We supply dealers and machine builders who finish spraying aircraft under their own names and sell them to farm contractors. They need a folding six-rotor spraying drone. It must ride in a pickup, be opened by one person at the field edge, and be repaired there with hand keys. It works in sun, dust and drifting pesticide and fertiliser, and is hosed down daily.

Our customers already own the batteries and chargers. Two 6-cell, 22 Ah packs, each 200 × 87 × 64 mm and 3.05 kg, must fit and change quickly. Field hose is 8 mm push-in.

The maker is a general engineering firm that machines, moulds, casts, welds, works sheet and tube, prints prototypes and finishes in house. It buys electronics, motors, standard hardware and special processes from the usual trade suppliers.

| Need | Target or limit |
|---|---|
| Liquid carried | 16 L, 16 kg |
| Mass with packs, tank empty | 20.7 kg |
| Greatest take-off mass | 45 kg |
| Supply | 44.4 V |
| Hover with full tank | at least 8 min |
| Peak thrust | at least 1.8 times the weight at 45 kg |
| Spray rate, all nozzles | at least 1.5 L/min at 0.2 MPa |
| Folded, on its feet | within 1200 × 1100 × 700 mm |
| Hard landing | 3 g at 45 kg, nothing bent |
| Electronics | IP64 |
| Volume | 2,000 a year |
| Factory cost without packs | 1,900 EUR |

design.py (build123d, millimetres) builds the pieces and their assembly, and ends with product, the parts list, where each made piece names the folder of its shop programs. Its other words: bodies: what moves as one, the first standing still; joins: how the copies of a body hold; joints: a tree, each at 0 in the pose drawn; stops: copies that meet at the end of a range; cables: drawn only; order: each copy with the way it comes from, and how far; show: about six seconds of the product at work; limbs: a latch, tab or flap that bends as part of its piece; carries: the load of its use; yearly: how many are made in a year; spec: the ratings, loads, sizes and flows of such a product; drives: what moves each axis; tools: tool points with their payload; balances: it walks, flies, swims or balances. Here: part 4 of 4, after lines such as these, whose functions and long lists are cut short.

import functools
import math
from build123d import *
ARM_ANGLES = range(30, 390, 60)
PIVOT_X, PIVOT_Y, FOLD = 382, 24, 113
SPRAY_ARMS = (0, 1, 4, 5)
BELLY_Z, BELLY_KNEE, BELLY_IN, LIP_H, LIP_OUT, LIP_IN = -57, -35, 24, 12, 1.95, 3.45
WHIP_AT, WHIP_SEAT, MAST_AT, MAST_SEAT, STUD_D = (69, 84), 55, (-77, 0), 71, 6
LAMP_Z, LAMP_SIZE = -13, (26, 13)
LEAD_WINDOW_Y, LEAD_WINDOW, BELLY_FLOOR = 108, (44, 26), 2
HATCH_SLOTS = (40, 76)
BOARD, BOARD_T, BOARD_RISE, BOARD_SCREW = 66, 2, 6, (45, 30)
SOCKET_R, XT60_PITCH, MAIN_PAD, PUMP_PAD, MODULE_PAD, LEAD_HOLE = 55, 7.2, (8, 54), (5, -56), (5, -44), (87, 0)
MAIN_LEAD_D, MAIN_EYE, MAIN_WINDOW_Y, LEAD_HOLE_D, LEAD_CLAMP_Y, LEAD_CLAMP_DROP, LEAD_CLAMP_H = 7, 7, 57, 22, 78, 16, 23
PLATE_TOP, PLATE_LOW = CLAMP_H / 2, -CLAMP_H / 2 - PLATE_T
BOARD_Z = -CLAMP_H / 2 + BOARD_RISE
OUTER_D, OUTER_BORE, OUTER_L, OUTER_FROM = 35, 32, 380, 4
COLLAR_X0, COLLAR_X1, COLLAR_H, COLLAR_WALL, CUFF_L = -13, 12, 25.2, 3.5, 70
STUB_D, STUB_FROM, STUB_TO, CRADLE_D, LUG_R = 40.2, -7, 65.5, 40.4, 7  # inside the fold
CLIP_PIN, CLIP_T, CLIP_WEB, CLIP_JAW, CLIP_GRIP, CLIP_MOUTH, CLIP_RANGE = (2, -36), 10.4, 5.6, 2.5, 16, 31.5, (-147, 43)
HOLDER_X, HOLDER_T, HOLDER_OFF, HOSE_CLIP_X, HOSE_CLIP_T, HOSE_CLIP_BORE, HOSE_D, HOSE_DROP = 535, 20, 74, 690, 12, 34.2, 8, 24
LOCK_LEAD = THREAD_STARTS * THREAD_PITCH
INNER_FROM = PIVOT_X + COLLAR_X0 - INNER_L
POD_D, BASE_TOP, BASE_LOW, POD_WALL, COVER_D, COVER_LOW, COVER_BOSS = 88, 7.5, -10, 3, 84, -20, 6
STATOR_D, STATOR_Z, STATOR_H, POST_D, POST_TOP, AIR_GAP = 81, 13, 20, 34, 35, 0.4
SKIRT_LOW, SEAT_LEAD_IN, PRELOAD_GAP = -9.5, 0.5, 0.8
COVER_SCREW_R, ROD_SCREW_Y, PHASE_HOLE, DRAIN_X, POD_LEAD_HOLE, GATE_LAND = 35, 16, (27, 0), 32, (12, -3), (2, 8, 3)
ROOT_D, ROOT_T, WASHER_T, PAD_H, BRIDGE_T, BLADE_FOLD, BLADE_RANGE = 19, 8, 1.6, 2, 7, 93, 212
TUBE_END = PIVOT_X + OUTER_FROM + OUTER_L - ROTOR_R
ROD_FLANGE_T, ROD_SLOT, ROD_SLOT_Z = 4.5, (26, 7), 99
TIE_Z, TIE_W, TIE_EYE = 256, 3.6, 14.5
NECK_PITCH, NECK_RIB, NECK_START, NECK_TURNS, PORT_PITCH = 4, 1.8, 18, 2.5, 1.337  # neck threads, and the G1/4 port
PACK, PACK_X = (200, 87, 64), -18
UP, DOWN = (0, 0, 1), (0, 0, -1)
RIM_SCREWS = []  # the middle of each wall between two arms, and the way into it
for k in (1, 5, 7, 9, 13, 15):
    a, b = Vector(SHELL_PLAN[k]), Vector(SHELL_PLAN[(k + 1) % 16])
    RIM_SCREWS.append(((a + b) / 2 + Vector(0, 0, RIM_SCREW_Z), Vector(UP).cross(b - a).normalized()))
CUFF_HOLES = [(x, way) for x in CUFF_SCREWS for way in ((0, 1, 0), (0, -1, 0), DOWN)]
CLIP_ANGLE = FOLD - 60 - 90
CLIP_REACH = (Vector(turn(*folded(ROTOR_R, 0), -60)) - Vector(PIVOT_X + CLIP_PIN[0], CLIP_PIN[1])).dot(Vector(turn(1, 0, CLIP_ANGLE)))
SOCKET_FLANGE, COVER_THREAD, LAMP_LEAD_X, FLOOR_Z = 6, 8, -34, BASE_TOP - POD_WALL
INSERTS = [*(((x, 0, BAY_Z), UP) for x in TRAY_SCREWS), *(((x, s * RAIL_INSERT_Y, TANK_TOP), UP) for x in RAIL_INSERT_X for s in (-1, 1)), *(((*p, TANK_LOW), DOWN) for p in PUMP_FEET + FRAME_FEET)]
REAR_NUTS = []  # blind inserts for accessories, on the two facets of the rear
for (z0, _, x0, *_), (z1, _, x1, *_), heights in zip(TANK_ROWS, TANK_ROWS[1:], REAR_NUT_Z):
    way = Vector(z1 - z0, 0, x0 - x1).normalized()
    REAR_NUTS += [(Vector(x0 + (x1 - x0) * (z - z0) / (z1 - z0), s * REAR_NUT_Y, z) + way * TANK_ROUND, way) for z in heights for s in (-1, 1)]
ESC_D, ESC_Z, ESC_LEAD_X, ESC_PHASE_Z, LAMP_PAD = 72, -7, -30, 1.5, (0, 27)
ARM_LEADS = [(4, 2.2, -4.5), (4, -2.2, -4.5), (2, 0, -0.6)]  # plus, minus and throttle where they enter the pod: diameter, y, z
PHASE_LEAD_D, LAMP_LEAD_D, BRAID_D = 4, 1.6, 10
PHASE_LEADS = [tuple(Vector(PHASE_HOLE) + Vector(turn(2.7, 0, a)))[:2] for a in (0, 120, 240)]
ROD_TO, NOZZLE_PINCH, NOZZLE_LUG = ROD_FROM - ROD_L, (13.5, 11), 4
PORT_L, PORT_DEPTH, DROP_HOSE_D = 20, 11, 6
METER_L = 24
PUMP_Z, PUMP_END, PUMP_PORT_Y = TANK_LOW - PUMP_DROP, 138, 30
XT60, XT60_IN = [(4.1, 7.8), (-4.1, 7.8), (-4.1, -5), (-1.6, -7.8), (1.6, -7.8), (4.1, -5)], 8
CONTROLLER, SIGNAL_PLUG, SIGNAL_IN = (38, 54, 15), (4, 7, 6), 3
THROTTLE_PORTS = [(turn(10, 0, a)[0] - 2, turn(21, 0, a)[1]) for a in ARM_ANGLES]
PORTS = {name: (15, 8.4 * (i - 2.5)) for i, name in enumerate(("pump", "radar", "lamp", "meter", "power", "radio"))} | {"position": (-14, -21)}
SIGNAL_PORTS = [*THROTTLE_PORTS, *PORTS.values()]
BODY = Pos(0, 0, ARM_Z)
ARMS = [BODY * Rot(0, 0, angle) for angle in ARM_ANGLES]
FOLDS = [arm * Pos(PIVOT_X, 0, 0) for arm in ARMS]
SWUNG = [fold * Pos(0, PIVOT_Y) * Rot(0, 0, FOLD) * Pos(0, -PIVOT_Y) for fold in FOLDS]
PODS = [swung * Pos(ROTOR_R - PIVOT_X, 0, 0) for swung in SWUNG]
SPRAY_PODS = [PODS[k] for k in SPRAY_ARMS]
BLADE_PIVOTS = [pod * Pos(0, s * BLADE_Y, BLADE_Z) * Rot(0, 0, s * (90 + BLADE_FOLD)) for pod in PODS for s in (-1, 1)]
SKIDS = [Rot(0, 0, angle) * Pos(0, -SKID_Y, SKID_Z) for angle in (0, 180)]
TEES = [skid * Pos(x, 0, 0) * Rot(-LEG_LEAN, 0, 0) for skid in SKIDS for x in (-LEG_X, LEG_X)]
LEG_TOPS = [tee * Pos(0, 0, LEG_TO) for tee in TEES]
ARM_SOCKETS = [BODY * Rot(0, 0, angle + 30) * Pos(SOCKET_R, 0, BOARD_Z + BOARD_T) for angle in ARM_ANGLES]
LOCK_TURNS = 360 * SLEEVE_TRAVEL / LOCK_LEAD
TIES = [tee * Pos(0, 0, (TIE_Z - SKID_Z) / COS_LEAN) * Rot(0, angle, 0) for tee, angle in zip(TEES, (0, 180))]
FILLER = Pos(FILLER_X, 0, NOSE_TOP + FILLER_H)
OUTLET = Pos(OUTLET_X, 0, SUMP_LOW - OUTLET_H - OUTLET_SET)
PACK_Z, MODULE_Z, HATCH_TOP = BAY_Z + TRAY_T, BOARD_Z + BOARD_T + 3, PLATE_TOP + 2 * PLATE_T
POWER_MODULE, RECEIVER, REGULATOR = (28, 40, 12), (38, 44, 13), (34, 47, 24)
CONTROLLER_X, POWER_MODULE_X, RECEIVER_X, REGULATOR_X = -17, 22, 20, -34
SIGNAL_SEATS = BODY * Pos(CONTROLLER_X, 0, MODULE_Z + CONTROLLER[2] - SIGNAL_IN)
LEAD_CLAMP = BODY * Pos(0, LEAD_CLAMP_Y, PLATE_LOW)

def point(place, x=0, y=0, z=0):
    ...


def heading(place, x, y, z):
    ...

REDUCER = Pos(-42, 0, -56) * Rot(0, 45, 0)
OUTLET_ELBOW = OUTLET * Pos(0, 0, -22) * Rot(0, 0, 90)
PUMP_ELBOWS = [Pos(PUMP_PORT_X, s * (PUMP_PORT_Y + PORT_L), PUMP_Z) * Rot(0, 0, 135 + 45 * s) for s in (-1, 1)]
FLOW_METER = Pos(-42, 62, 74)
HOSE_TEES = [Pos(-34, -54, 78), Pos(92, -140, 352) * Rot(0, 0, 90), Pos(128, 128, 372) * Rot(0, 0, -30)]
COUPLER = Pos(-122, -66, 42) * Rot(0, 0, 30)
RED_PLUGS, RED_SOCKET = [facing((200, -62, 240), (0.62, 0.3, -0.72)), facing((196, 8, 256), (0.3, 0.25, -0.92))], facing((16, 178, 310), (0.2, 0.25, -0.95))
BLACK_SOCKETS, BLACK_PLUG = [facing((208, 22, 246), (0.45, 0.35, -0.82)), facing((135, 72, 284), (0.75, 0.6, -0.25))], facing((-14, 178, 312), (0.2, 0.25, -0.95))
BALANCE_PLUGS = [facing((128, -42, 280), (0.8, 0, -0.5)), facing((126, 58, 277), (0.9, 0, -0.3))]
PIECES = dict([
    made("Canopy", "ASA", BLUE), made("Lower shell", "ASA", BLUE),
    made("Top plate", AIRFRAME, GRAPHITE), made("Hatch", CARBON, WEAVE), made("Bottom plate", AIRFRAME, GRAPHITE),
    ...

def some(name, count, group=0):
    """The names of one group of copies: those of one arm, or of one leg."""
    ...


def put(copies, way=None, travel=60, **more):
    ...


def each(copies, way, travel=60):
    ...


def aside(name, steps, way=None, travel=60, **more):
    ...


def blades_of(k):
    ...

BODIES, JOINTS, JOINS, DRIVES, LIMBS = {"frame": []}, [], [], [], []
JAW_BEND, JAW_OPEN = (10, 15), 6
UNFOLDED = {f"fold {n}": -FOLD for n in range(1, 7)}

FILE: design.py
for k in range(6):
    n, before = k + 1, (k - 1) % 6 + 1
    one = lambda *names: [f"{name}-{n}" for name in names]
    BODIES[f"arm {n}"] = [*one("Knuckle", "Pivot washer", "Pivot spring", "Outer arm", "Lock ring", "Hose clip", "Pod base", "Pod dowel", "Lead bush", "Socket cap", "Pod cover", "Potting"),
                          *one("Speed controller", "Pod lamp", "Stator", "Bearing spacer"), *some("Arm rivet", 2, k), *some("Socket screw", 4, k), *some("Cover screw", 4, k), *some("Bearing outer ring", 2, k)]
    BODIES[f"rotor {n}"] = [*one("Rotor shaft", "Bearing spring", "Shaft shim", "Shaft clip", "Bell cap", "Magnet ring", "Hub", "Bridge"), *some("Bearing inner ring", 2, k),
                            *some("Hub screw", 4, k), *some("Blade pin", 2, k), *some("Blade washer", 4, k), *some("Blade spring", 2, k), *some("Bridge bolt", 2, k)]
    BODIES |= {f"sleeve {n}": one("Lock sleeve"), f"clip {n}": one("Stow clip", "Clip spring"), f"holder {n}": one("Blade holder")}
    locked = UNFOLDED | {f"lock {n}": LOCK_TURNS}
    freed = locked | {f"holder {n}.slide": HOLDER_OFF}
    JOINTS += [
        # The washer only brakes the fold: the neighbour's clip keeps it folded, and the sleeve straight
        {"name": f"fold {n}", "type": "hinge", "on": "frame", "moves": f"arm {n}", "at": point(FOLDS[k], 0, PIVOT_Y), "axis": UP, "range": [-FOLD, 0],
         "after": {f"fold {before}": -40} | {f"{jaw} jaw {n % 6 + 1}": JAW_OPEN for jaw in ("upper", "lower")}, "holds_by": one("Pivot spring", "Fold fitting")},
        {"name": f"lock {n}", "type": "screw", "on": f"arm {n}", "moves": f"sleeve {n}", "at": point(SWUNG[k]), "axis": heading(SWUNG[k], -1, 0, 0), "pitch": LOCK_LEAD,
         "range": [0, LOCK_TURNS], "after": UNFOLDED, "holds_by": one("Lock ring", "Lock sleeve")},
        {"name": f"clip {n}", "type": "hinge", "on": "frame", "moves": f"clip {n}", "at": point(FOLDS[k], *CLIP_PIN), "axis": UP, "range": CLIP_RANGE,
         "after": {f"fold {before}": -40}, "holds_by": one("Clip spring", "Fold fitting")},
        {"name": f"holder {n}", "type": "turn-slide", "on": f"arm {n}", "moves": f"holder {n}", "at": point(SWUNG[k], HOLDER_X - PIVOT_X), "axis": heading(SWUNG[k], -1, 0, 0),
         "range": {"slide": [0, HOLDER_OFF]}, "after": freed, "holds_by": one("Blade holder", "Outer arm")},
        {"name": f"rotor {n}", "type": "hinge", "on": f"arm {n}", "moves": f"rotor {n}", "at": point(PODS[k]), "axis": UP},
    ]
    for side, jaw in ((1, f"upper jaw {n}"), (-1, f"lower jaw {n}")):
        clip = FOLDS[k] * Pos(*CLIP_PIN) * Rot(0, 0, CLIP_ANGLE)
        root = CLIP_REACH - JAW_BEND[0]
        LIMBS.append({"name": jaw, "of": f"Stow clip-{n}", "box": [[root, -CLIP_GRIP, min(side * 10, side * 30)], [CLIP_REACH + 20, CLIP_GRIP, max(side * 10, side * 30)]],
                      "at": point(clip, root, 0, side * JAW_BEND[1]), "axis": heading(clip, 0, -side, 0), "range": [0, JAW_OPEN]})
    DRIVES.append({"joint": f"rotor {n}", "by": one("Stator", "Magnet ring"), "rated": 2.5, "peak": 5.5, "speed": 4440 * 6})
    for i, (blade, letter) in enumerate(zip(blades_of(k), "ab")):
        BODIES[f"blade {n}{letter}"] = [blade]
        JOINTS.append({"name": f"blade {n}{letter}", "type": "hinge", "on": f"rotor {n}", "moves": f"blade {n}{letter}", "at": point(BLADE_PIVOTS[2 * k + i]), "axis": (UP, DOWN)[i],
                       "range": [0, BLADE_RANGE], "after": freed | {f"holder {n}.turn": 180}, "holds_by": [f"Blade washer-{4 * k + 2 * i + 2}", blade]})
    JOINS += [[*one(a, b), how] for a, b, how in (
        ("Inner arm", "Fold fitting", "glue"), ("Outer arm", "Knuckle", "glue"), ("Hose clip", "Outer arm", "clamp"), ("Socket cap", "Outer arm", "clamp"), ("Pod base", "Outer arm", "clamp"),
        ("Pod dowel", "Pod base", "press"), ("Lead bush", "Pod base", "press"), ("Stator", "Pod base", "glue"), ("Potting", "Pod base", "glue"), ("Speed controller", "Pod base", "glue"),
        ("Pod lamp", "Pod cover", "glue"), ("Rotor shaft", "Bell cap", "press"), ("Magnet ring", "Bell cap", "glue"), ("Shaft clip", "Rotor shaft", "snap"),
        ("Lock ring", "Knuckle", "press"), ("Grommet", "Inner arm", "press"))]
    JOINS += [[f"Arm socket-{n}", "Power board-1", "solder"], [f"Hatch nut-{n}", "Top plate-1", "press"]]
    JOINS.append([*one("Arm plug", "Arm socket"), "press"])  # its sprung contacts grip
    JOINS += [[a, f"{b}-{n}", how] for name, b, how in (("Arm clamp", "Inner arm", "clamp"), ("Clamp cap", "Inner arm", "clamp"), ("Bearing outer ring", "Pod base", "press"),
                                                  ("Bearing inner ring", "Rotor shaft", "glue"), ("Arm rivet", "Outer arm", "stake"), ("Blade pin", "Hub", "press")) for a in some(name, 2, k)]
for i, k in enumerate(SPRAY_ARMS):
    BODIES[f"arm {k + 1}"] += [*(f"{name}-{i + 1}" for name in ("Rod socket", "Drop rod", "Nozzle body", "Nozzle cap", "Nozzle screw", "Nozzle nut", "Hose reducer")), *some("Rod screw", 2, i)]
    JOINS += [[f"Drop rod-{i + 1}", f"Rod socket-{i + 1}", "glue"], [f"Nozzle body-{i + 1}", f"Drop rod-{i + 1}", "clamp"]]
for i in range(4):
    leg, skid = f"Leg-{i + 1}", f"Skid-{i // 2 + 1}"
    JOINS += [[f"Tank clamp-{i + 1}", leg, "clamp"], [f"Skid sleeve-{i + 1}", skid, "press"], [f"Skid cap-{i + 1}", skid, "press"]]
    JOINS += [[half, leg, "clamp"] for half in some("Tee half", 2, i)]
JOINS += [[nut, "Bottom plate-1", "press"] for nut in [*some("Shell nut", 4), *some("Board nut", 4), "Lead clamp nut-1"]]
JOINS += [[insert, "Tank-1", "press"] for insert in some("Tank insert", len(INSERTS)) + some("Rear nut", len(REAR_NUTS))]  # knurled, and melted into blind pockets
JOINS += [[elbow, "Pump case-1", "press"] for elbow in some("Pump elbow", 2)]  # a collet grips the spigot
JOINS += [[plug, "Flight controller-1", "press"] for plug in some("Signal plug", len(SIGNAL_PORTS))]  # each has a latch
JOINS += [[tie, leg, "tie"] for tie, leg in zip(some("Cable tie", 2), some("Leg", 2))]
# The modules and the lamp are stuck on with double-sided tape
JOINS += [[f"{a}-1", f"{b}-1", "glue"] for a, b in (("Foam tape", "Power board"), ("Flight controller", "Foam tape"), ("Power module", "Foam tape"), ("Radio receiver", "Hatch"),
                                                  ("Pump regulator", "Hatch"), ("Status lamp", "Lower shell"))]
JOINS.append(["Tether-1", "Tank-1", "press"])
JOINS += [[strap, held, "tie"] for strap in some("Battery strap", 2) for held in (*some("Battery", 2), "Battery plate-1")]  # closed by hook and loop
BODIES["filler cap"] = ["Filler cap-1", "Filler gasket-1", "Vent-1"]
JOINTS.append({"name": "filler", "type": "screw", "on": "frame", "moves": "filler cap", "at": point(FILLER), "axis": UP, "pitch": NECK_PITCH, "range": [0, 1620],
               "comes_out": True, "holds_by": ["Filler gasket-1", "Tank-1"]})
JOINS += [["Vent-1", "Filler cap-1", "press"], ["Filler gasket-1", "Filler cap-1", "press"], ["Strainer-1", "Tank-1", "rests"], ["Outlet screen-1", "Outlet cap-1", "rests"]]
BODIES["pump rotor"] = ["Pump rotor-1"]
JOINTS.append({"name": "pump", "type": "hinge", "on": "frame", "moves": "pump rotor", "at": (PUMP_END, 0, PUMP_Z), "axis": (1, 0, 0)})
DRIVES.append({"joint": "pump", "by": ["Pump case-1", "Pump rotor-1"], "rated": 0.12, "peak": 0.2, "speed": 3600 * 6})

# Order of assembly: body, landing gear, tank, arms, pods, covers, propellers, batteries
ORDER = [put("Lower shell-1"), put("Status lamp-1", (1, 0, 0), 20), put(some("Lead grommet", 2), DOWN, 20)]
ORDER += [put(f"Leg socket-{i + 1}", heading(top, 0, 0, 1), 110) for i, top in enumerate(LEG_TOPS)]
ORDER += aside("chassis", [
    put("Bottom plate-1"), put([*some("Shell nut", 4), "Lead clamp nut-1"], UP), put(some("Board nut", 4), DOWN), put(["Lead grommet-3", "Plate grommet-1"], DOWN, 20),
    put(some("Limit screw", 6), DOWN), put(some("Limit nut", 6), UP), put(some("Arm clamp", 12), UP), put(some("Clamp foot screw", 24), DOWN),  # the clamps are lined up on a gauge bar
    put(some("Standoff", 4), UP), *aside("board", [put("Power board-1"), put(some("Arm socket", 6), UP)], UP), put(some("Board screw", 4), UP),
    put("Lead clamp-1", DOWN), put("Lead clamp screw-1", DOWN), *each(["Foam tape-1", "Flight controller-1", "Power module-1"], UP)], UP, 80)
ORDER += [put(some("Leg socket screw", 16), UP), put(some("Shell screw", 4), DOWN), put(some("Grommet", 6), UP)]
for s, skid in enumerate(SKIDS):
    legs, tee = (2 * s, 2 * s + 1), TEES[2 * s]
    outward, inward = heading(tee, 0, -1, 0), heading(tee, 0, 1, 0)
    ORDER += aside(f"gear {s + 1}", [
        put(f"Skid-{s + 1}"), put([f"Tee half-{2 * i + 2}" for i in legs], inward), put(some("Leg", 2, s), outward), put([f"Tee half-{2 * i + 1}" for i in legs], outward),
        put(some("Tee screw", 4, s) + some("Tee bolt", 2, s), outward), put(some("Tee nut", 6, s), inward),
        *(put(f"{name}-{i + 1}", heading(skid, 1 - 2 * (i % 2), 0, 0), 230) for name in ("Skid sleeve", "Skid cap") for i in legs),
        put(some("Tank clamp", 2, s), heading(tee, 0, 0, 1), 290)], heading(tee, 0, 0, -1))
    for i, way in zip(legs, (-1, 1)):
        ORDER += [put(f"Leg nut-{i + 1}", heading(tee, 0, 0, -1), 40), put(f"Leg bolt-{i + 1}", heading(tee, way, 0, 0), 40)]
ORDER += aside("tank", [
    put("Tank-1"), *(put(name, tuple(way), 20) for name, (at, way) in zip(some("Tank insert", len(INSERTS)) + some("Rear nut", len(REAR_NUTS)), INSERTS + REAR_NUTS)),
    put("Outlet screen-1", DOWN), put("Outlet gasket-1", DOWN),
    put("Outlet cap-1", DOWN, 24, lead=NECK_PITCH, at=point(OUTLET)), put("Outlet elbow-1", DOWN),
    put(["Pump case-1", "Pump rotor-1"], DOWN), put(some("Pump screw", 4), DOWN), put("Pump elbow-1", (0, -1, 0)), put("Pump elbow-2", (0, 1, 0)),
    put(some("Radar frame", 2), DOWN, 90), put(some("Frame screw", 4), DOWN), put("Radar-1", DOWN), put(some("Radar screw", 2), (-1, 0, 0), 15), put(some("Radar screw", 2, 1), (1, 0, 0), 15),
    put("Plate screw-1", UP), put("Strainer-1", UP),
    *aside("cap", [put("Filler cap-1"), put("Filler gasket-1", DOWN)], UP, 28, lead=NECK_PITCH, at=point(FILLER)),
    put("Tether-1", in_place="tied"),  # its ring is stretched over the neck before the cap goes on
    put("Vent-1", UP)], DOWN, 300)
ORDER += [put(some("Tank sleeve", 4), DOWN), put(some("Tank washer", 4), DOWN), put(some("Tank bolt", 4), DOWN)]
ORDER += [put(some("Pinch screw", 4, s), heading(skid, 1, 0, 0), 20) for s, skid in enumerate(SKIDS)]
for k, fold in enumerate(FOLDS):
    n = k + 1
    ORDER += aside(f"inner arm {n}", [
        put(f"Inner arm-{n}"), put(f"Fold fitting-{n}", heading(fold, 1, 0, 0), 70), *(put(some("Cuff screw", 6, k)[i::3], heading(fold, *-Vector(way)), 20) for i, (x, way) in enumerate(CUFF_HOLES[:3])),
        *aside(f"clip {n}", [put(f"Stow clip-{n}"), put(f"Clip spring-{n}", UP)], heading(fold, 0, -1, 0), 30), put(f"Clip screw-{n}", UP, 70), put(f"Clip nut-{n}", DOWN, 20)], heading(fold, 1, 0, 0), 100)
ORDER += [put(some("Clamp cap", 12), UP), put(some("Clamp screw", 24), UP)]  # tightened once the top plate has lined the caps up
ORDER += [*aside("lid", [put("Top plate-1"), put(some("Hatch nut", 6), DOWN)], UP), put(some("Clamp top screw", 24), UP)]
for k, swung in enumerate(SWUNG):  # the tube is glued and riveted on the bench; it snaps into its neighbour's clip as the knuckle enters the fold
    n, outward = k + 1, heading(swung, 1, 0, 0)
    ORDER += aside(f"outer arm {n}", [
        put(f"Knuckle-{n}"), put(f"Lock ring-{n}", outward, 20), put(f"Outer arm-{n}", outward, 70), *(put(rivet, way, 20) for rivet, way in zip(some("Arm rivet", 2, k), (UP, DOWN))),
        put(f"Lock sleeve-{n}", path=[heading(swung, 30, 0, 0), heading(swung, OUTER_L, 0, 0)], lead=LOCK_LEAD, at=point(swung)),
        put(f"Pivot washer-{n}", DOWN, 20), put(f"Pivot spring-{n}", UP, 20)], heading(FOLDS[k], 0, 1, 0), 100)
    ORDER += [put(f"Pivot bolt-{n}", UP, 70), put(f"Pivot nut-{n}", DOWN, 20)]
ORDER += [put(some("Hose clip", 6), DOWN)]
# A pod comes with its leads, which are drawn through the arm, plugs first
for k, pod in enumerate(PODS):
    n, rings = k + 1, list(zip(some("Bearing outer ring", 2, k), some("Bearing inner ring", 2, k)))
    ORDER += aside(f"pod {n}", [
        put(f"Pod base-{n}"), put(f"Pod dowel-{n}", DOWN, 20), put(f"Lead bush-{n}", heading(pod, -1, 0, 0)), put(list(rings[1]), DOWN), put(f"Bearing spacer-{n}", DOWN), put(list(rings[0]), DOWN),
        put(f"Stator-{n}", UP), put(f"Speed controller-{n}", DOWN), put(f"Potting-{n}", in_place="poured"), put(f"Bearing spring-{n}", UP),
        *aside(f"bell {n}", [put(f"Bell cap-{n}"), put(f"Rotor shaft-{n}", UP), put(f"Magnet ring-{n}", DOWN)], UP), put(f"Shaft shim-{n}", DOWN), put(f"Shaft clip-{n}", DOWN),
        put(f"Pod cover-{n}", DOWN), put(some("Cover screw", 4, k), DOWN), put(f"Pod lamp-{n}", DOWN)], path=[(0, 0, -3), heading(pod, 50, 0, 0), (0, 0, -120)])
    ORDER += [put(f"Socket cap-{n}", UP), put(some("Socket screw", 4, k), UP)]
for i in range(4):
    ORDER += [put(f"Hose reducer-{i + 1}", DOWN, 150), put(f"Rod socket-{i + 1}", DOWN), put(some("Rod screw", 2, i), DOWN), put(f"Drop rod-{i + 1}", DOWN), put([f"Nozzle body-{i + 1}", f"Nozzle cap-{i + 1}"], DOWN),
              put(f"Nozzle screw-{i + 1}", heading(SPRAY_PODS[i], 1, 0, 0), 20), put(f"Nozzle nut-{i + 1}", heading(SPRAY_PODS[i], -1, 0, 0), 20)]
ORDER += [*each(["Hose coupler-1", "Hose tee-1", "Flow meter-1"], DOWN, 60), put("Hose tee-2", (1, -1, 0)), put("Hose tee-3", (1, 1, 0))]
ORDER += [put(some("Cable tie", 2), in_place="tied"), put(some("Arm plug", 6), UP), put(some("Signal plug", len(SIGNAL_PORTS)), UP)]
ORDER += [put("Hatch-1", UP), put(some("Hatch screw", 6), UP), *each(["Radio receiver-1", "Pump regulator-1"], UP)]
ORDER += aside("canopy", [put("Canopy-1"), put(some("Antenna seal", 3), UP), put(some("Whip antenna", 2), UP), put(["Mast-1", "Position receiver-1"], UP), put(some("Antenna nut", 3), DOWN, 20)], UP, 100)
ORDER += [put(f"Rim screw-{i + 1}", tuple(-way), 15) for i, (at, way) in enumerate(RIM_SCREWS)]
ORDER += [put(some("Hub", 6), UP), put(some("Hub screw", 24), UP), put(some("Blade pin", 12), UP), put(some("Blade washer", 24)[0::2], UP)]
for k in range(6):
    ORDER += aside(f"blades {k + 1}", [put(f"Blade holder-{k + 1}"), *(put(blade, heading(BLADE_PIVOTS[2 * k + i], -1, 0, 0), 90) for i, blade in enumerate(blades_of(k)))], UP, 80)
ORDER += [put(some("Blade washer", 24)[1::2], UP), put(some("Blade spring", 12), UP), put(some("Bridge", 6), UP), put(some("Bridge bolt", 12), UP)]
ORDER += aside("batteries", [put("Battery plate-1"), put(some("Battery", 2), UP), put(some("Battery strap", 2), in_place="wound")], path=[(12, 0, 0), (0, 0, 3), (320, 0, 0)])
ORDER += [put("Thumb screw-1", UP, 20)]
ORDER += [put([*some("Red plug", 2), *some("Black socket", 2), "Red socket-1", "Black plug-1", *some("Balance plug", 2)], (1, 0, 1), 25)]

# Rails
#   44.4 V: two 6-cell packs in series, each with its own protection, which is the main fuse; 100 A in hover. Each controller is set to 60 A,
#           so the most is 360 A, for 10 s, in which the 10 mm2 silicone leads of packs and aircraft warm by 65 K.
#           The bullet plugs are the main switch: the first pack's plus goes into the red socket, the second's plus into the first's minus,
#           The two main leads pass a clamp and a grommet to the power board; from there a 60 A slow fuse, an XT60 and two 12 AWG leads (17 A in hover)
#           go to each speed controller, in a braided sleeve where they cross the fold.
#   12 V 6 A: pump regulator, fed from the power board through a 5 A fuse, to the pump.
#   12 V 1 A and 5 V 3 A: power module, fed from the power board through a 2 A fuse, to the flight controller, which passes them on in the signal leads.
# Each rotor: speed controller in its pod, three 12 AWG phase leads, a throttle lead from the flight controller; no brake, and no encoder (it reads the windings).
# Each pod lamp hangs on its speed controller. Radar, flow meter, position receiver, radio receiver and status lamp hang on the flight controller.
# Where one cable is drawn to a unit, it holds all its cores; each signal lead is unplugged at the flight controller
# Stop: the radio disarms all drives, and so does a lost throttle signal; the plugs isolate the aircraft.
WORLD, RED, DARK, GREY, CLEAR = Pos(0, 0, 0), "#e8403a rubber", "black rubber", "grey rubber", "clear"
BOARD_TOP = BOARD_Z + BOARD_T
REGULATOR_REAR, SLOT_Y = REGULATOR_X + REGULATOR[0] / 2, HATCH_SLOTS[1] / 2


def via(place, *points, body="frame"):
    """Points of a cable's way in the coordinates of a place: x, y, z, and where it matters the direction."""
    return [[body, point(place, *p[:3]), *([heading(place, *p[3:])] if len(p) > 3 else [])] for p in points]


def cable(d, finish, *stretches):
    return {"d": d, "finish": finish, "through": [p for stretch in stretches for p in stretch]}


def port(place, x, y=0, way=1, body="frame"):
    """The port of a push-in fitting; way is 1 where the hose leaves it, and -1 where it enters."""
    return via(place, *((x * out, y * out, 0, way * x, way * y, 0) for out in (PORT_L - PORT_DEPTH, PORT_L)[::way]), body=body)


def plugged(seat, way=1, y=0):
    """The top of a signal plug; way is 1 where the lead leaves it, and -1 where it enters."""
    return via(SIGNAL_SEATS, (seat[0], seat[1] + y, SIGNAL_PLUG[2], 0, 0, way))


def down_the_arm(k, y, z):
    """Along the inner arm, round the pivot, and along the outer arm to the speed controller."""
    arm, ahead, bundled = f"arm {k + 1}", (1, 0, 0), (y, z - POD_LEAD_HOLE[1], 1, 0, 0)
    return [*via(ARMS[k], (INNER_FROM + 14, *bundled)), *via(FOLDS[k], (-4, *bundled)), *via(SWUNG[k], (4, *bundled), body=arm),
            *via(PODS[k], (TUBE_END - 15, y, z, *ahead), (ESC_LEAD_X, y, z, *ahead), body=arm)]


def to_the_nozzle(k):
    """Under the outer arm, through holder and clip, to the reducer."""
    arm = f"arm {k + 1}"
    return [*via(SWUNG[k], (HOLDER_X - PIVOT_X - 12, 0, -HOSE_DROP - 2, 1, 0, 0), (HOSE_CLIP_X - PIVOT_X - 8, 0, -HOSE_DROP, 1, 0, 0), (HOSE_CLIP_X - PIVOT_X + 8, 0, -HOSE_DROP, 1, 0, 0), body=arm),
            *port(PODS[k] * REDUCER, -1, way=-1, body=arm)]


def out_of_the_belly(x, y, side):
    """From the hole in the bottom plate to the lead window on that side."""
    past = [(24, 62, -48), (20, 86, -49), (15.5, LEAD_WINDOW_Y, BELLY_Z, -0.1, 0.75, -0.66)] if side > 0 else [(14 + x, -62, -48), (x * 2, -LEAD_WINDOW_Y, BELLY_Z, 0, -0.75, -0.66)]
    return via(BODY, (LEAD_HOLE[0] + x, y, -27, 0, 0, -1), (62, side * 22 + y, -47), *past)


CABLES = []
for k, angle in enumerate(ARM_ANGLES):
    arm = f"arm {k + 1}"
    for colour, s, (d, y, z) in zip((RED, DARK), (1, -1), ARM_LEADS):
        CABLES.append(cable(d, colour, via(ARM_SOCKETS[k], (0, s * XT60_PITCH / 2, XT60_IN + 13, 0, 0, 1)), via(ARMS[k], (58 - s, 19 + 3 * s, 18.5, 0.75, -0.66, 0)), down_the_arm(k, y, z)))
    d, y, z = ARM_LEADS[2]
    CABLES.append(cable(d, GREY, plugged(THROTTLE_PORTS[k]), via(ARMS[k], (52, -4, 13, 1, 0, 0)), down_the_arm(k, y, z)))
    CABLES.append(cable(BRAID_D, "black fabric", via(FOLDS[k], (-CUFF_L, 0, 0, 1, 0, 0), (-4, 0, 0, 1, 0, 0)), via(SWUNG[k], (4, 0, 0, 1, 0, 0), (STUB_TO, 0, 0, 1, 0, 0), body=arm)))
    CABLES += [cable(PHASE_LEAD_D, DARK, via(PODS[k], (*p, ESC_PHASE_Z, *UP), (*p, STATOR_Z - 2.5, *UP), body=arm)) for p in PHASE_LEADS]
    CABLES.append(cable(LAMP_LEAD_D, GREY, via(PODS[k], (LAMP_LEAD_X, 0, COVER_LOW, *UP), (-28, 6, -13), (-20, 18, -14), (-7, 26, -15), (*LAMP_PAD, SKIRT_LOW, *UP), (*LAMP_PAD, ESC_Z, *UP), body=arm)))
for colour, s, plug in ((RED, 1, RED_SOCKET), (DARK, -1, BLACK_PLUG)):
    x = s * MAIN_PAD[0]
    CABLES.append(cable(MAIN_LEAD_D, colour, via(BODY, (x, MAIN_PAD[1], BOARD_Z, *DOWN)), via(LEAD_CLAMP, *((x, y, -LEAD_CLAMP_DROP, 0, 1, 0) for y in (-4, 4))),
                        via(BODY, (x, LEAD_WINDOW_Y + 2, BELLY_Z, 0, 0.75, -0.66)), via(plug, (0, 0, 0, *UP))))
    CABLES.append(cable(2, colour, via(BODY, (s * MODULE_PAD[0], MODULE_PAD[1], BOARD_TOP, 0, 0, 1), (12 + 4 * s, -36, -1), (POWER_MODULE_X + 4 * s, -POWER_MODULE[1] / 2, MODULE_Z + 8, 0, 1, 0))))
    CABLES.append(cable(2.5, colour, via(BODY, (s * PUMP_PAD[0], PUMP_PAD[1], BOARD_TOP, 0, 0, 1), (1.4 * s, -SLOT_Y - 7, PLATE_TOP + 3, 0, 0, 1), (-2, -28, HATCH_TOP + 18 + 2 * s), (REGULATOR_REAR, -16, HATCH_TOP + 18 + 2 * s, -1, 0, 0))))
PACK_END, PACK_Y, PACK_LEAD_Z = PACK_X + PACK[0] / 2 + 10, PACK[1] / 2, PACK_Z + 40
CABLES += [
    *(cable(MAIN_LEAD_D, colour, via(WORLD, (PACK_END, y, PACK_LEAD_Z, 1, 0, 0), *way), via(plug, (0, 0, 0, 0, 0, 1))) for colour, y, way, plug in (
        (RED, -PACK_Y - 10, [], RED_PLUGS[0]), (DARK, -PACK_Y + 8, [(160, -8, 304)], BLACK_SOCKETS[0]), (RED, PACK_Y - 10, [(165, 12, 294)], RED_PLUGS[1]), (DARK, PACK_Y + 8, [], BLACK_SOCKETS[1]))),
    *(cable(3, DARK, via(WORLD, (PACK_END, s * PACK_Y, PACK_LEAD_Z - 9, 1, 0, 0)), via(plug, (0, 0, 0, 0, 0, 1))) for s, plug in zip((-1, 1), BALANCE_PLUGS)),
    cable(2.5, GREY, via(BODY, (POWER_MODULE_X - 4, PORTS["power"][1], MODULE_Z + POWER_MODULE[2], 0, 0, 1)), plugged(PORTS["power"], -1)),
    cable(2, GREY, plugged(PORTS["pump"]), via(BODY, (0, 8 - SLOT_Y, PLATE_TOP + 3, 0, 0, 1), (REGULATOR_REAR, -17, HATCH_TOP + 5, -1, 0, 0))),
    cable(2, GREY, plugged(PORTS["lamp"]), via(BODY, (60, 12, 21, 1, 0, 0), (128, 0, 8, 1, 0, 0), (143, 0, -4, 0, 0, -1), (151.3, 0, LAMP_Z, 1, 0, 0))),
    cable(3, DARK, via(BODY, (*MAST_AT, MAST_SEAT - 8, 0, 0, -1), (-64, -30, 46), (-HATCH_SLOTS[0], -SLOT_Y, PLATE_TOP + 3, 0, 0.2, -1)), plugged(PORTS["position"], -1)),
    *(cable(1.4, colour, via(BODY, (RECEIVER_X - RECEIVER[0] / 2, 14 + y, HATCH_TOP + 9, -1, 0, 0), (-8, 26 + y, 39), (0, SLOT_Y + y, PLATE_TOP + 3, 0, 0, -1)), plugged(PORTS["radio"], -1, y))
      for colour, y in ((DARK, -1.5), (RED, 0), (GREY, 1.5))),
    *(cable(2, DARK, via(BODY, (WHIP_AT[0], s * WHIP_AT[1], WHIP_SEAT - 8, 0, 0, -1), (52, s * 66, 37), (RECEIVER_X + 10, s * RECEIVER[1] / 2, HATCH_TOP + 7, 0, -s, 0))) for s in (-1, 1)),
    cable(4, DARK, via(BODY, (REGULATOR_REAR, -11, HATCH_TOP + 11, 1, 0, 0), (-4, -26, HATCH_TOP + 11), (0, -SLOT_Y, PLATE_TOP + 3, 0, 0, -1), (24, -30, 14, 1, 0.3, 0), (62, -10, 15)), out_of_the_belly(1, 0, -1),
          via(WORLD, (24, -146, 335)), via(TIES[1], (TIE_EYE, -2, 0, *UP)), via(WORLD, (38, -192, 205), (36, -180, 165), (48, -100, 100), (54, -23, PUMP_Z - 14, 0, 1, 0))),
    cable(3.5, DARK, plugged(PORTS["radar"]), via(BODY, (52, -18, 16, 1, 0, 0)), out_of_the_belly(-4, -5, -1),
          via(WORLD, (16, -142, 335)), via(TIES[1], (TIE_EYE, 2, 0, *UP)), via(WORLD, (34, -187, 205), (30, -176, 165), (44, -90, 72), (84, -39, 40, 0, 1, 0))),
    cable(3, DARK, plugged(PORTS["meter"]), via(BODY, (52, 18, 16, 1, 0, 0)), out_of_the_belly(-1, 6, 1),
          via(WORLD, (5, 140, 366), (-32, 156, 310), (-34, 176, 235, 0, 0, -1), (-34, 176, 175, 0, 0, -1), (-38, 115, 100)), via(FLOW_METER, (0, 15, 4, 0, -1, 0))),
]

# Hoses: tank, flow meter, pump, three tees, four nozzles
CABLES += [
    cable(HOSE_D, CLEAR, port(OUTLET_ELBOW, 1), port(FLOW_METER * Pos(PORT_L - METER_L, 0, 0), -1, way=-1)),
    cable(HOSE_D, CLEAR, port(FLOW_METER * Pos(METER_L - PORT_L, 0, 0), 1), port(PUMP_ELBOWS[1], 1, way=-1)),
    cable(HOSE_D, CLEAR, port(PUMP_ELBOWS[0], 0, 1), port(HOSE_TEES[0], 1, way=-1)),
    cable(HOSE_D, CLEAR, port(HOSE_TEES[0], -1), port(COUPLER, 1, way=-1)),
    cable(HOSE_D, CLEAR, port(COUPLER, -1), via(WORLD, (-150, -125, 85), (-70, -176, 150), (-40, -192, 205, 0, 0, 1)), via(TIES[0], (TIE_EYE, 0, 0, *UP)), via(WORLD, (-52, -182, 310), (-80, -215, 368), (-130, -300, 415), (-20, -372, 418)), to_the_nozzle(4)),
    cable(HOSE_D, CLEAR, port(HOSE_TEES[0], 0, -1), via(WORLD, (-10, -140, 112), (4, -180, 190, 0, 0, 1), (10, -176, 270)), port(HOSE_TEES[1], -1, way=-1)),
    cable(HOSE_D, CLEAR, port(HOSE_TEES[1], 0, -1), via(WORLD, (200, -150, 345), (320, -40, 340), (400, 50, 372), (345, -20, 425), (330, -110, 428), (372, -105, 430)), to_the_nozzle(5)),
    cable(HOSE_D, CLEAR, port(HOSE_TEES[1], 1), via(WORLD, (128, -60, 362), (140, 40, 368)), port(HOSE_TEES[2], 0, -1, way=-1)),
    cable(HOSE_D, CLEAR, port(HOSE_TEES[2], 1), via(WORLD, (230, 60, 385), (330, 130, 400), (315, 232, 425)), to_the_nozzle(0)),
    cable(HOSE_D, CLEAR, port(HOSE_TEES[2], -1), via(WORLD, (95, 190, 380), (70, 330, 395), (-20, 385, 420)), to_the_nozzle(1)),
    *(cable(DROP_HOSE_D, CLEAR, port(PODS[k] * REDUCER, 1, body=f"arm {k + 1}"),
            via(PODS[k], (-8, 0, ROD_TO + ROD_SLOT_Z, 0.55, 0, -0.83), (0, 0, ROD_TO + ROD_SLOT_Z - 30, 0, 0, -1), (0, 0, ROD_TO - PORT_DEPTH, 0, 0, -1), body=f"arm {k + 1}")) for k in SPRAY_ARMS),
]
SIX = range(1, 7)

product = {
    "name": "Folding six-rotor spraying drone, 16 L",
    "yearly": 2000,
    "pieces": PIECES,
    "bodies": BODIES,
    "joins": JOINS,
    "joints": JOINTS,
    "stops": [{"joint": f"lock {n}", "at": LOCK_TURNS, "between": [f"Lock sleeve-{n}", f"Knuckle-{n}"]} for n in SIX],
    "limbs": LIMBS,
    "drives": DRIVES,
    "tools": [{"on": "Tank-1", "at": [-20, 0, 200], "payload_kg": 16}],
    "balances": True,
    "carries": [{"on": ["Tank-1"], "newtons": 157}],
    "cables": CABLES,
    "order": ORDER,
    "show": [
        {"move": {limb["name"]: JAW_OPEN for limb in LIMBS}, "seconds": 0.1},
        {"move": UNFOLDED, "seconds": 1.5},
        {"move": {limb["name"]: 0 for limb in LIMBS} | {f"lock {n}": LOCK_TURNS for n in SIX} | {f"clip {n}": CLIP_RANGE[0] for n in SIX}, "seconds": 0.8},
        {"move": {f"holder {n}.slide": HOLDER_OFF for n in SIX}, "seconds": 0.4},
        {"move": {f"holder {n}.turn": 180 for n in SIX}, "seconds": 0.4},
        {"move": {f"blade {n}{letter}": BLADE_FOLD for n in SIX for letter in "ab"}, "seconds": 0.8},
        {"move": {f"rotor {n}": 1440 if n % 2 else -1440 for n in SIX} | {"pump": 1440}, "seconds": 2.5, "steady": True},
    ],
    "spec": {"size": [956, 1073, None], "grams": 20700, "volts": 44.4, "ip": 64,
             "flows": [{"of": "water", "bar": 0.03, "in": point(FILLER, z=-10), "out": point(OUTLET_ELBOW, PORT_L - 3), "bore": 1.5}]},
}
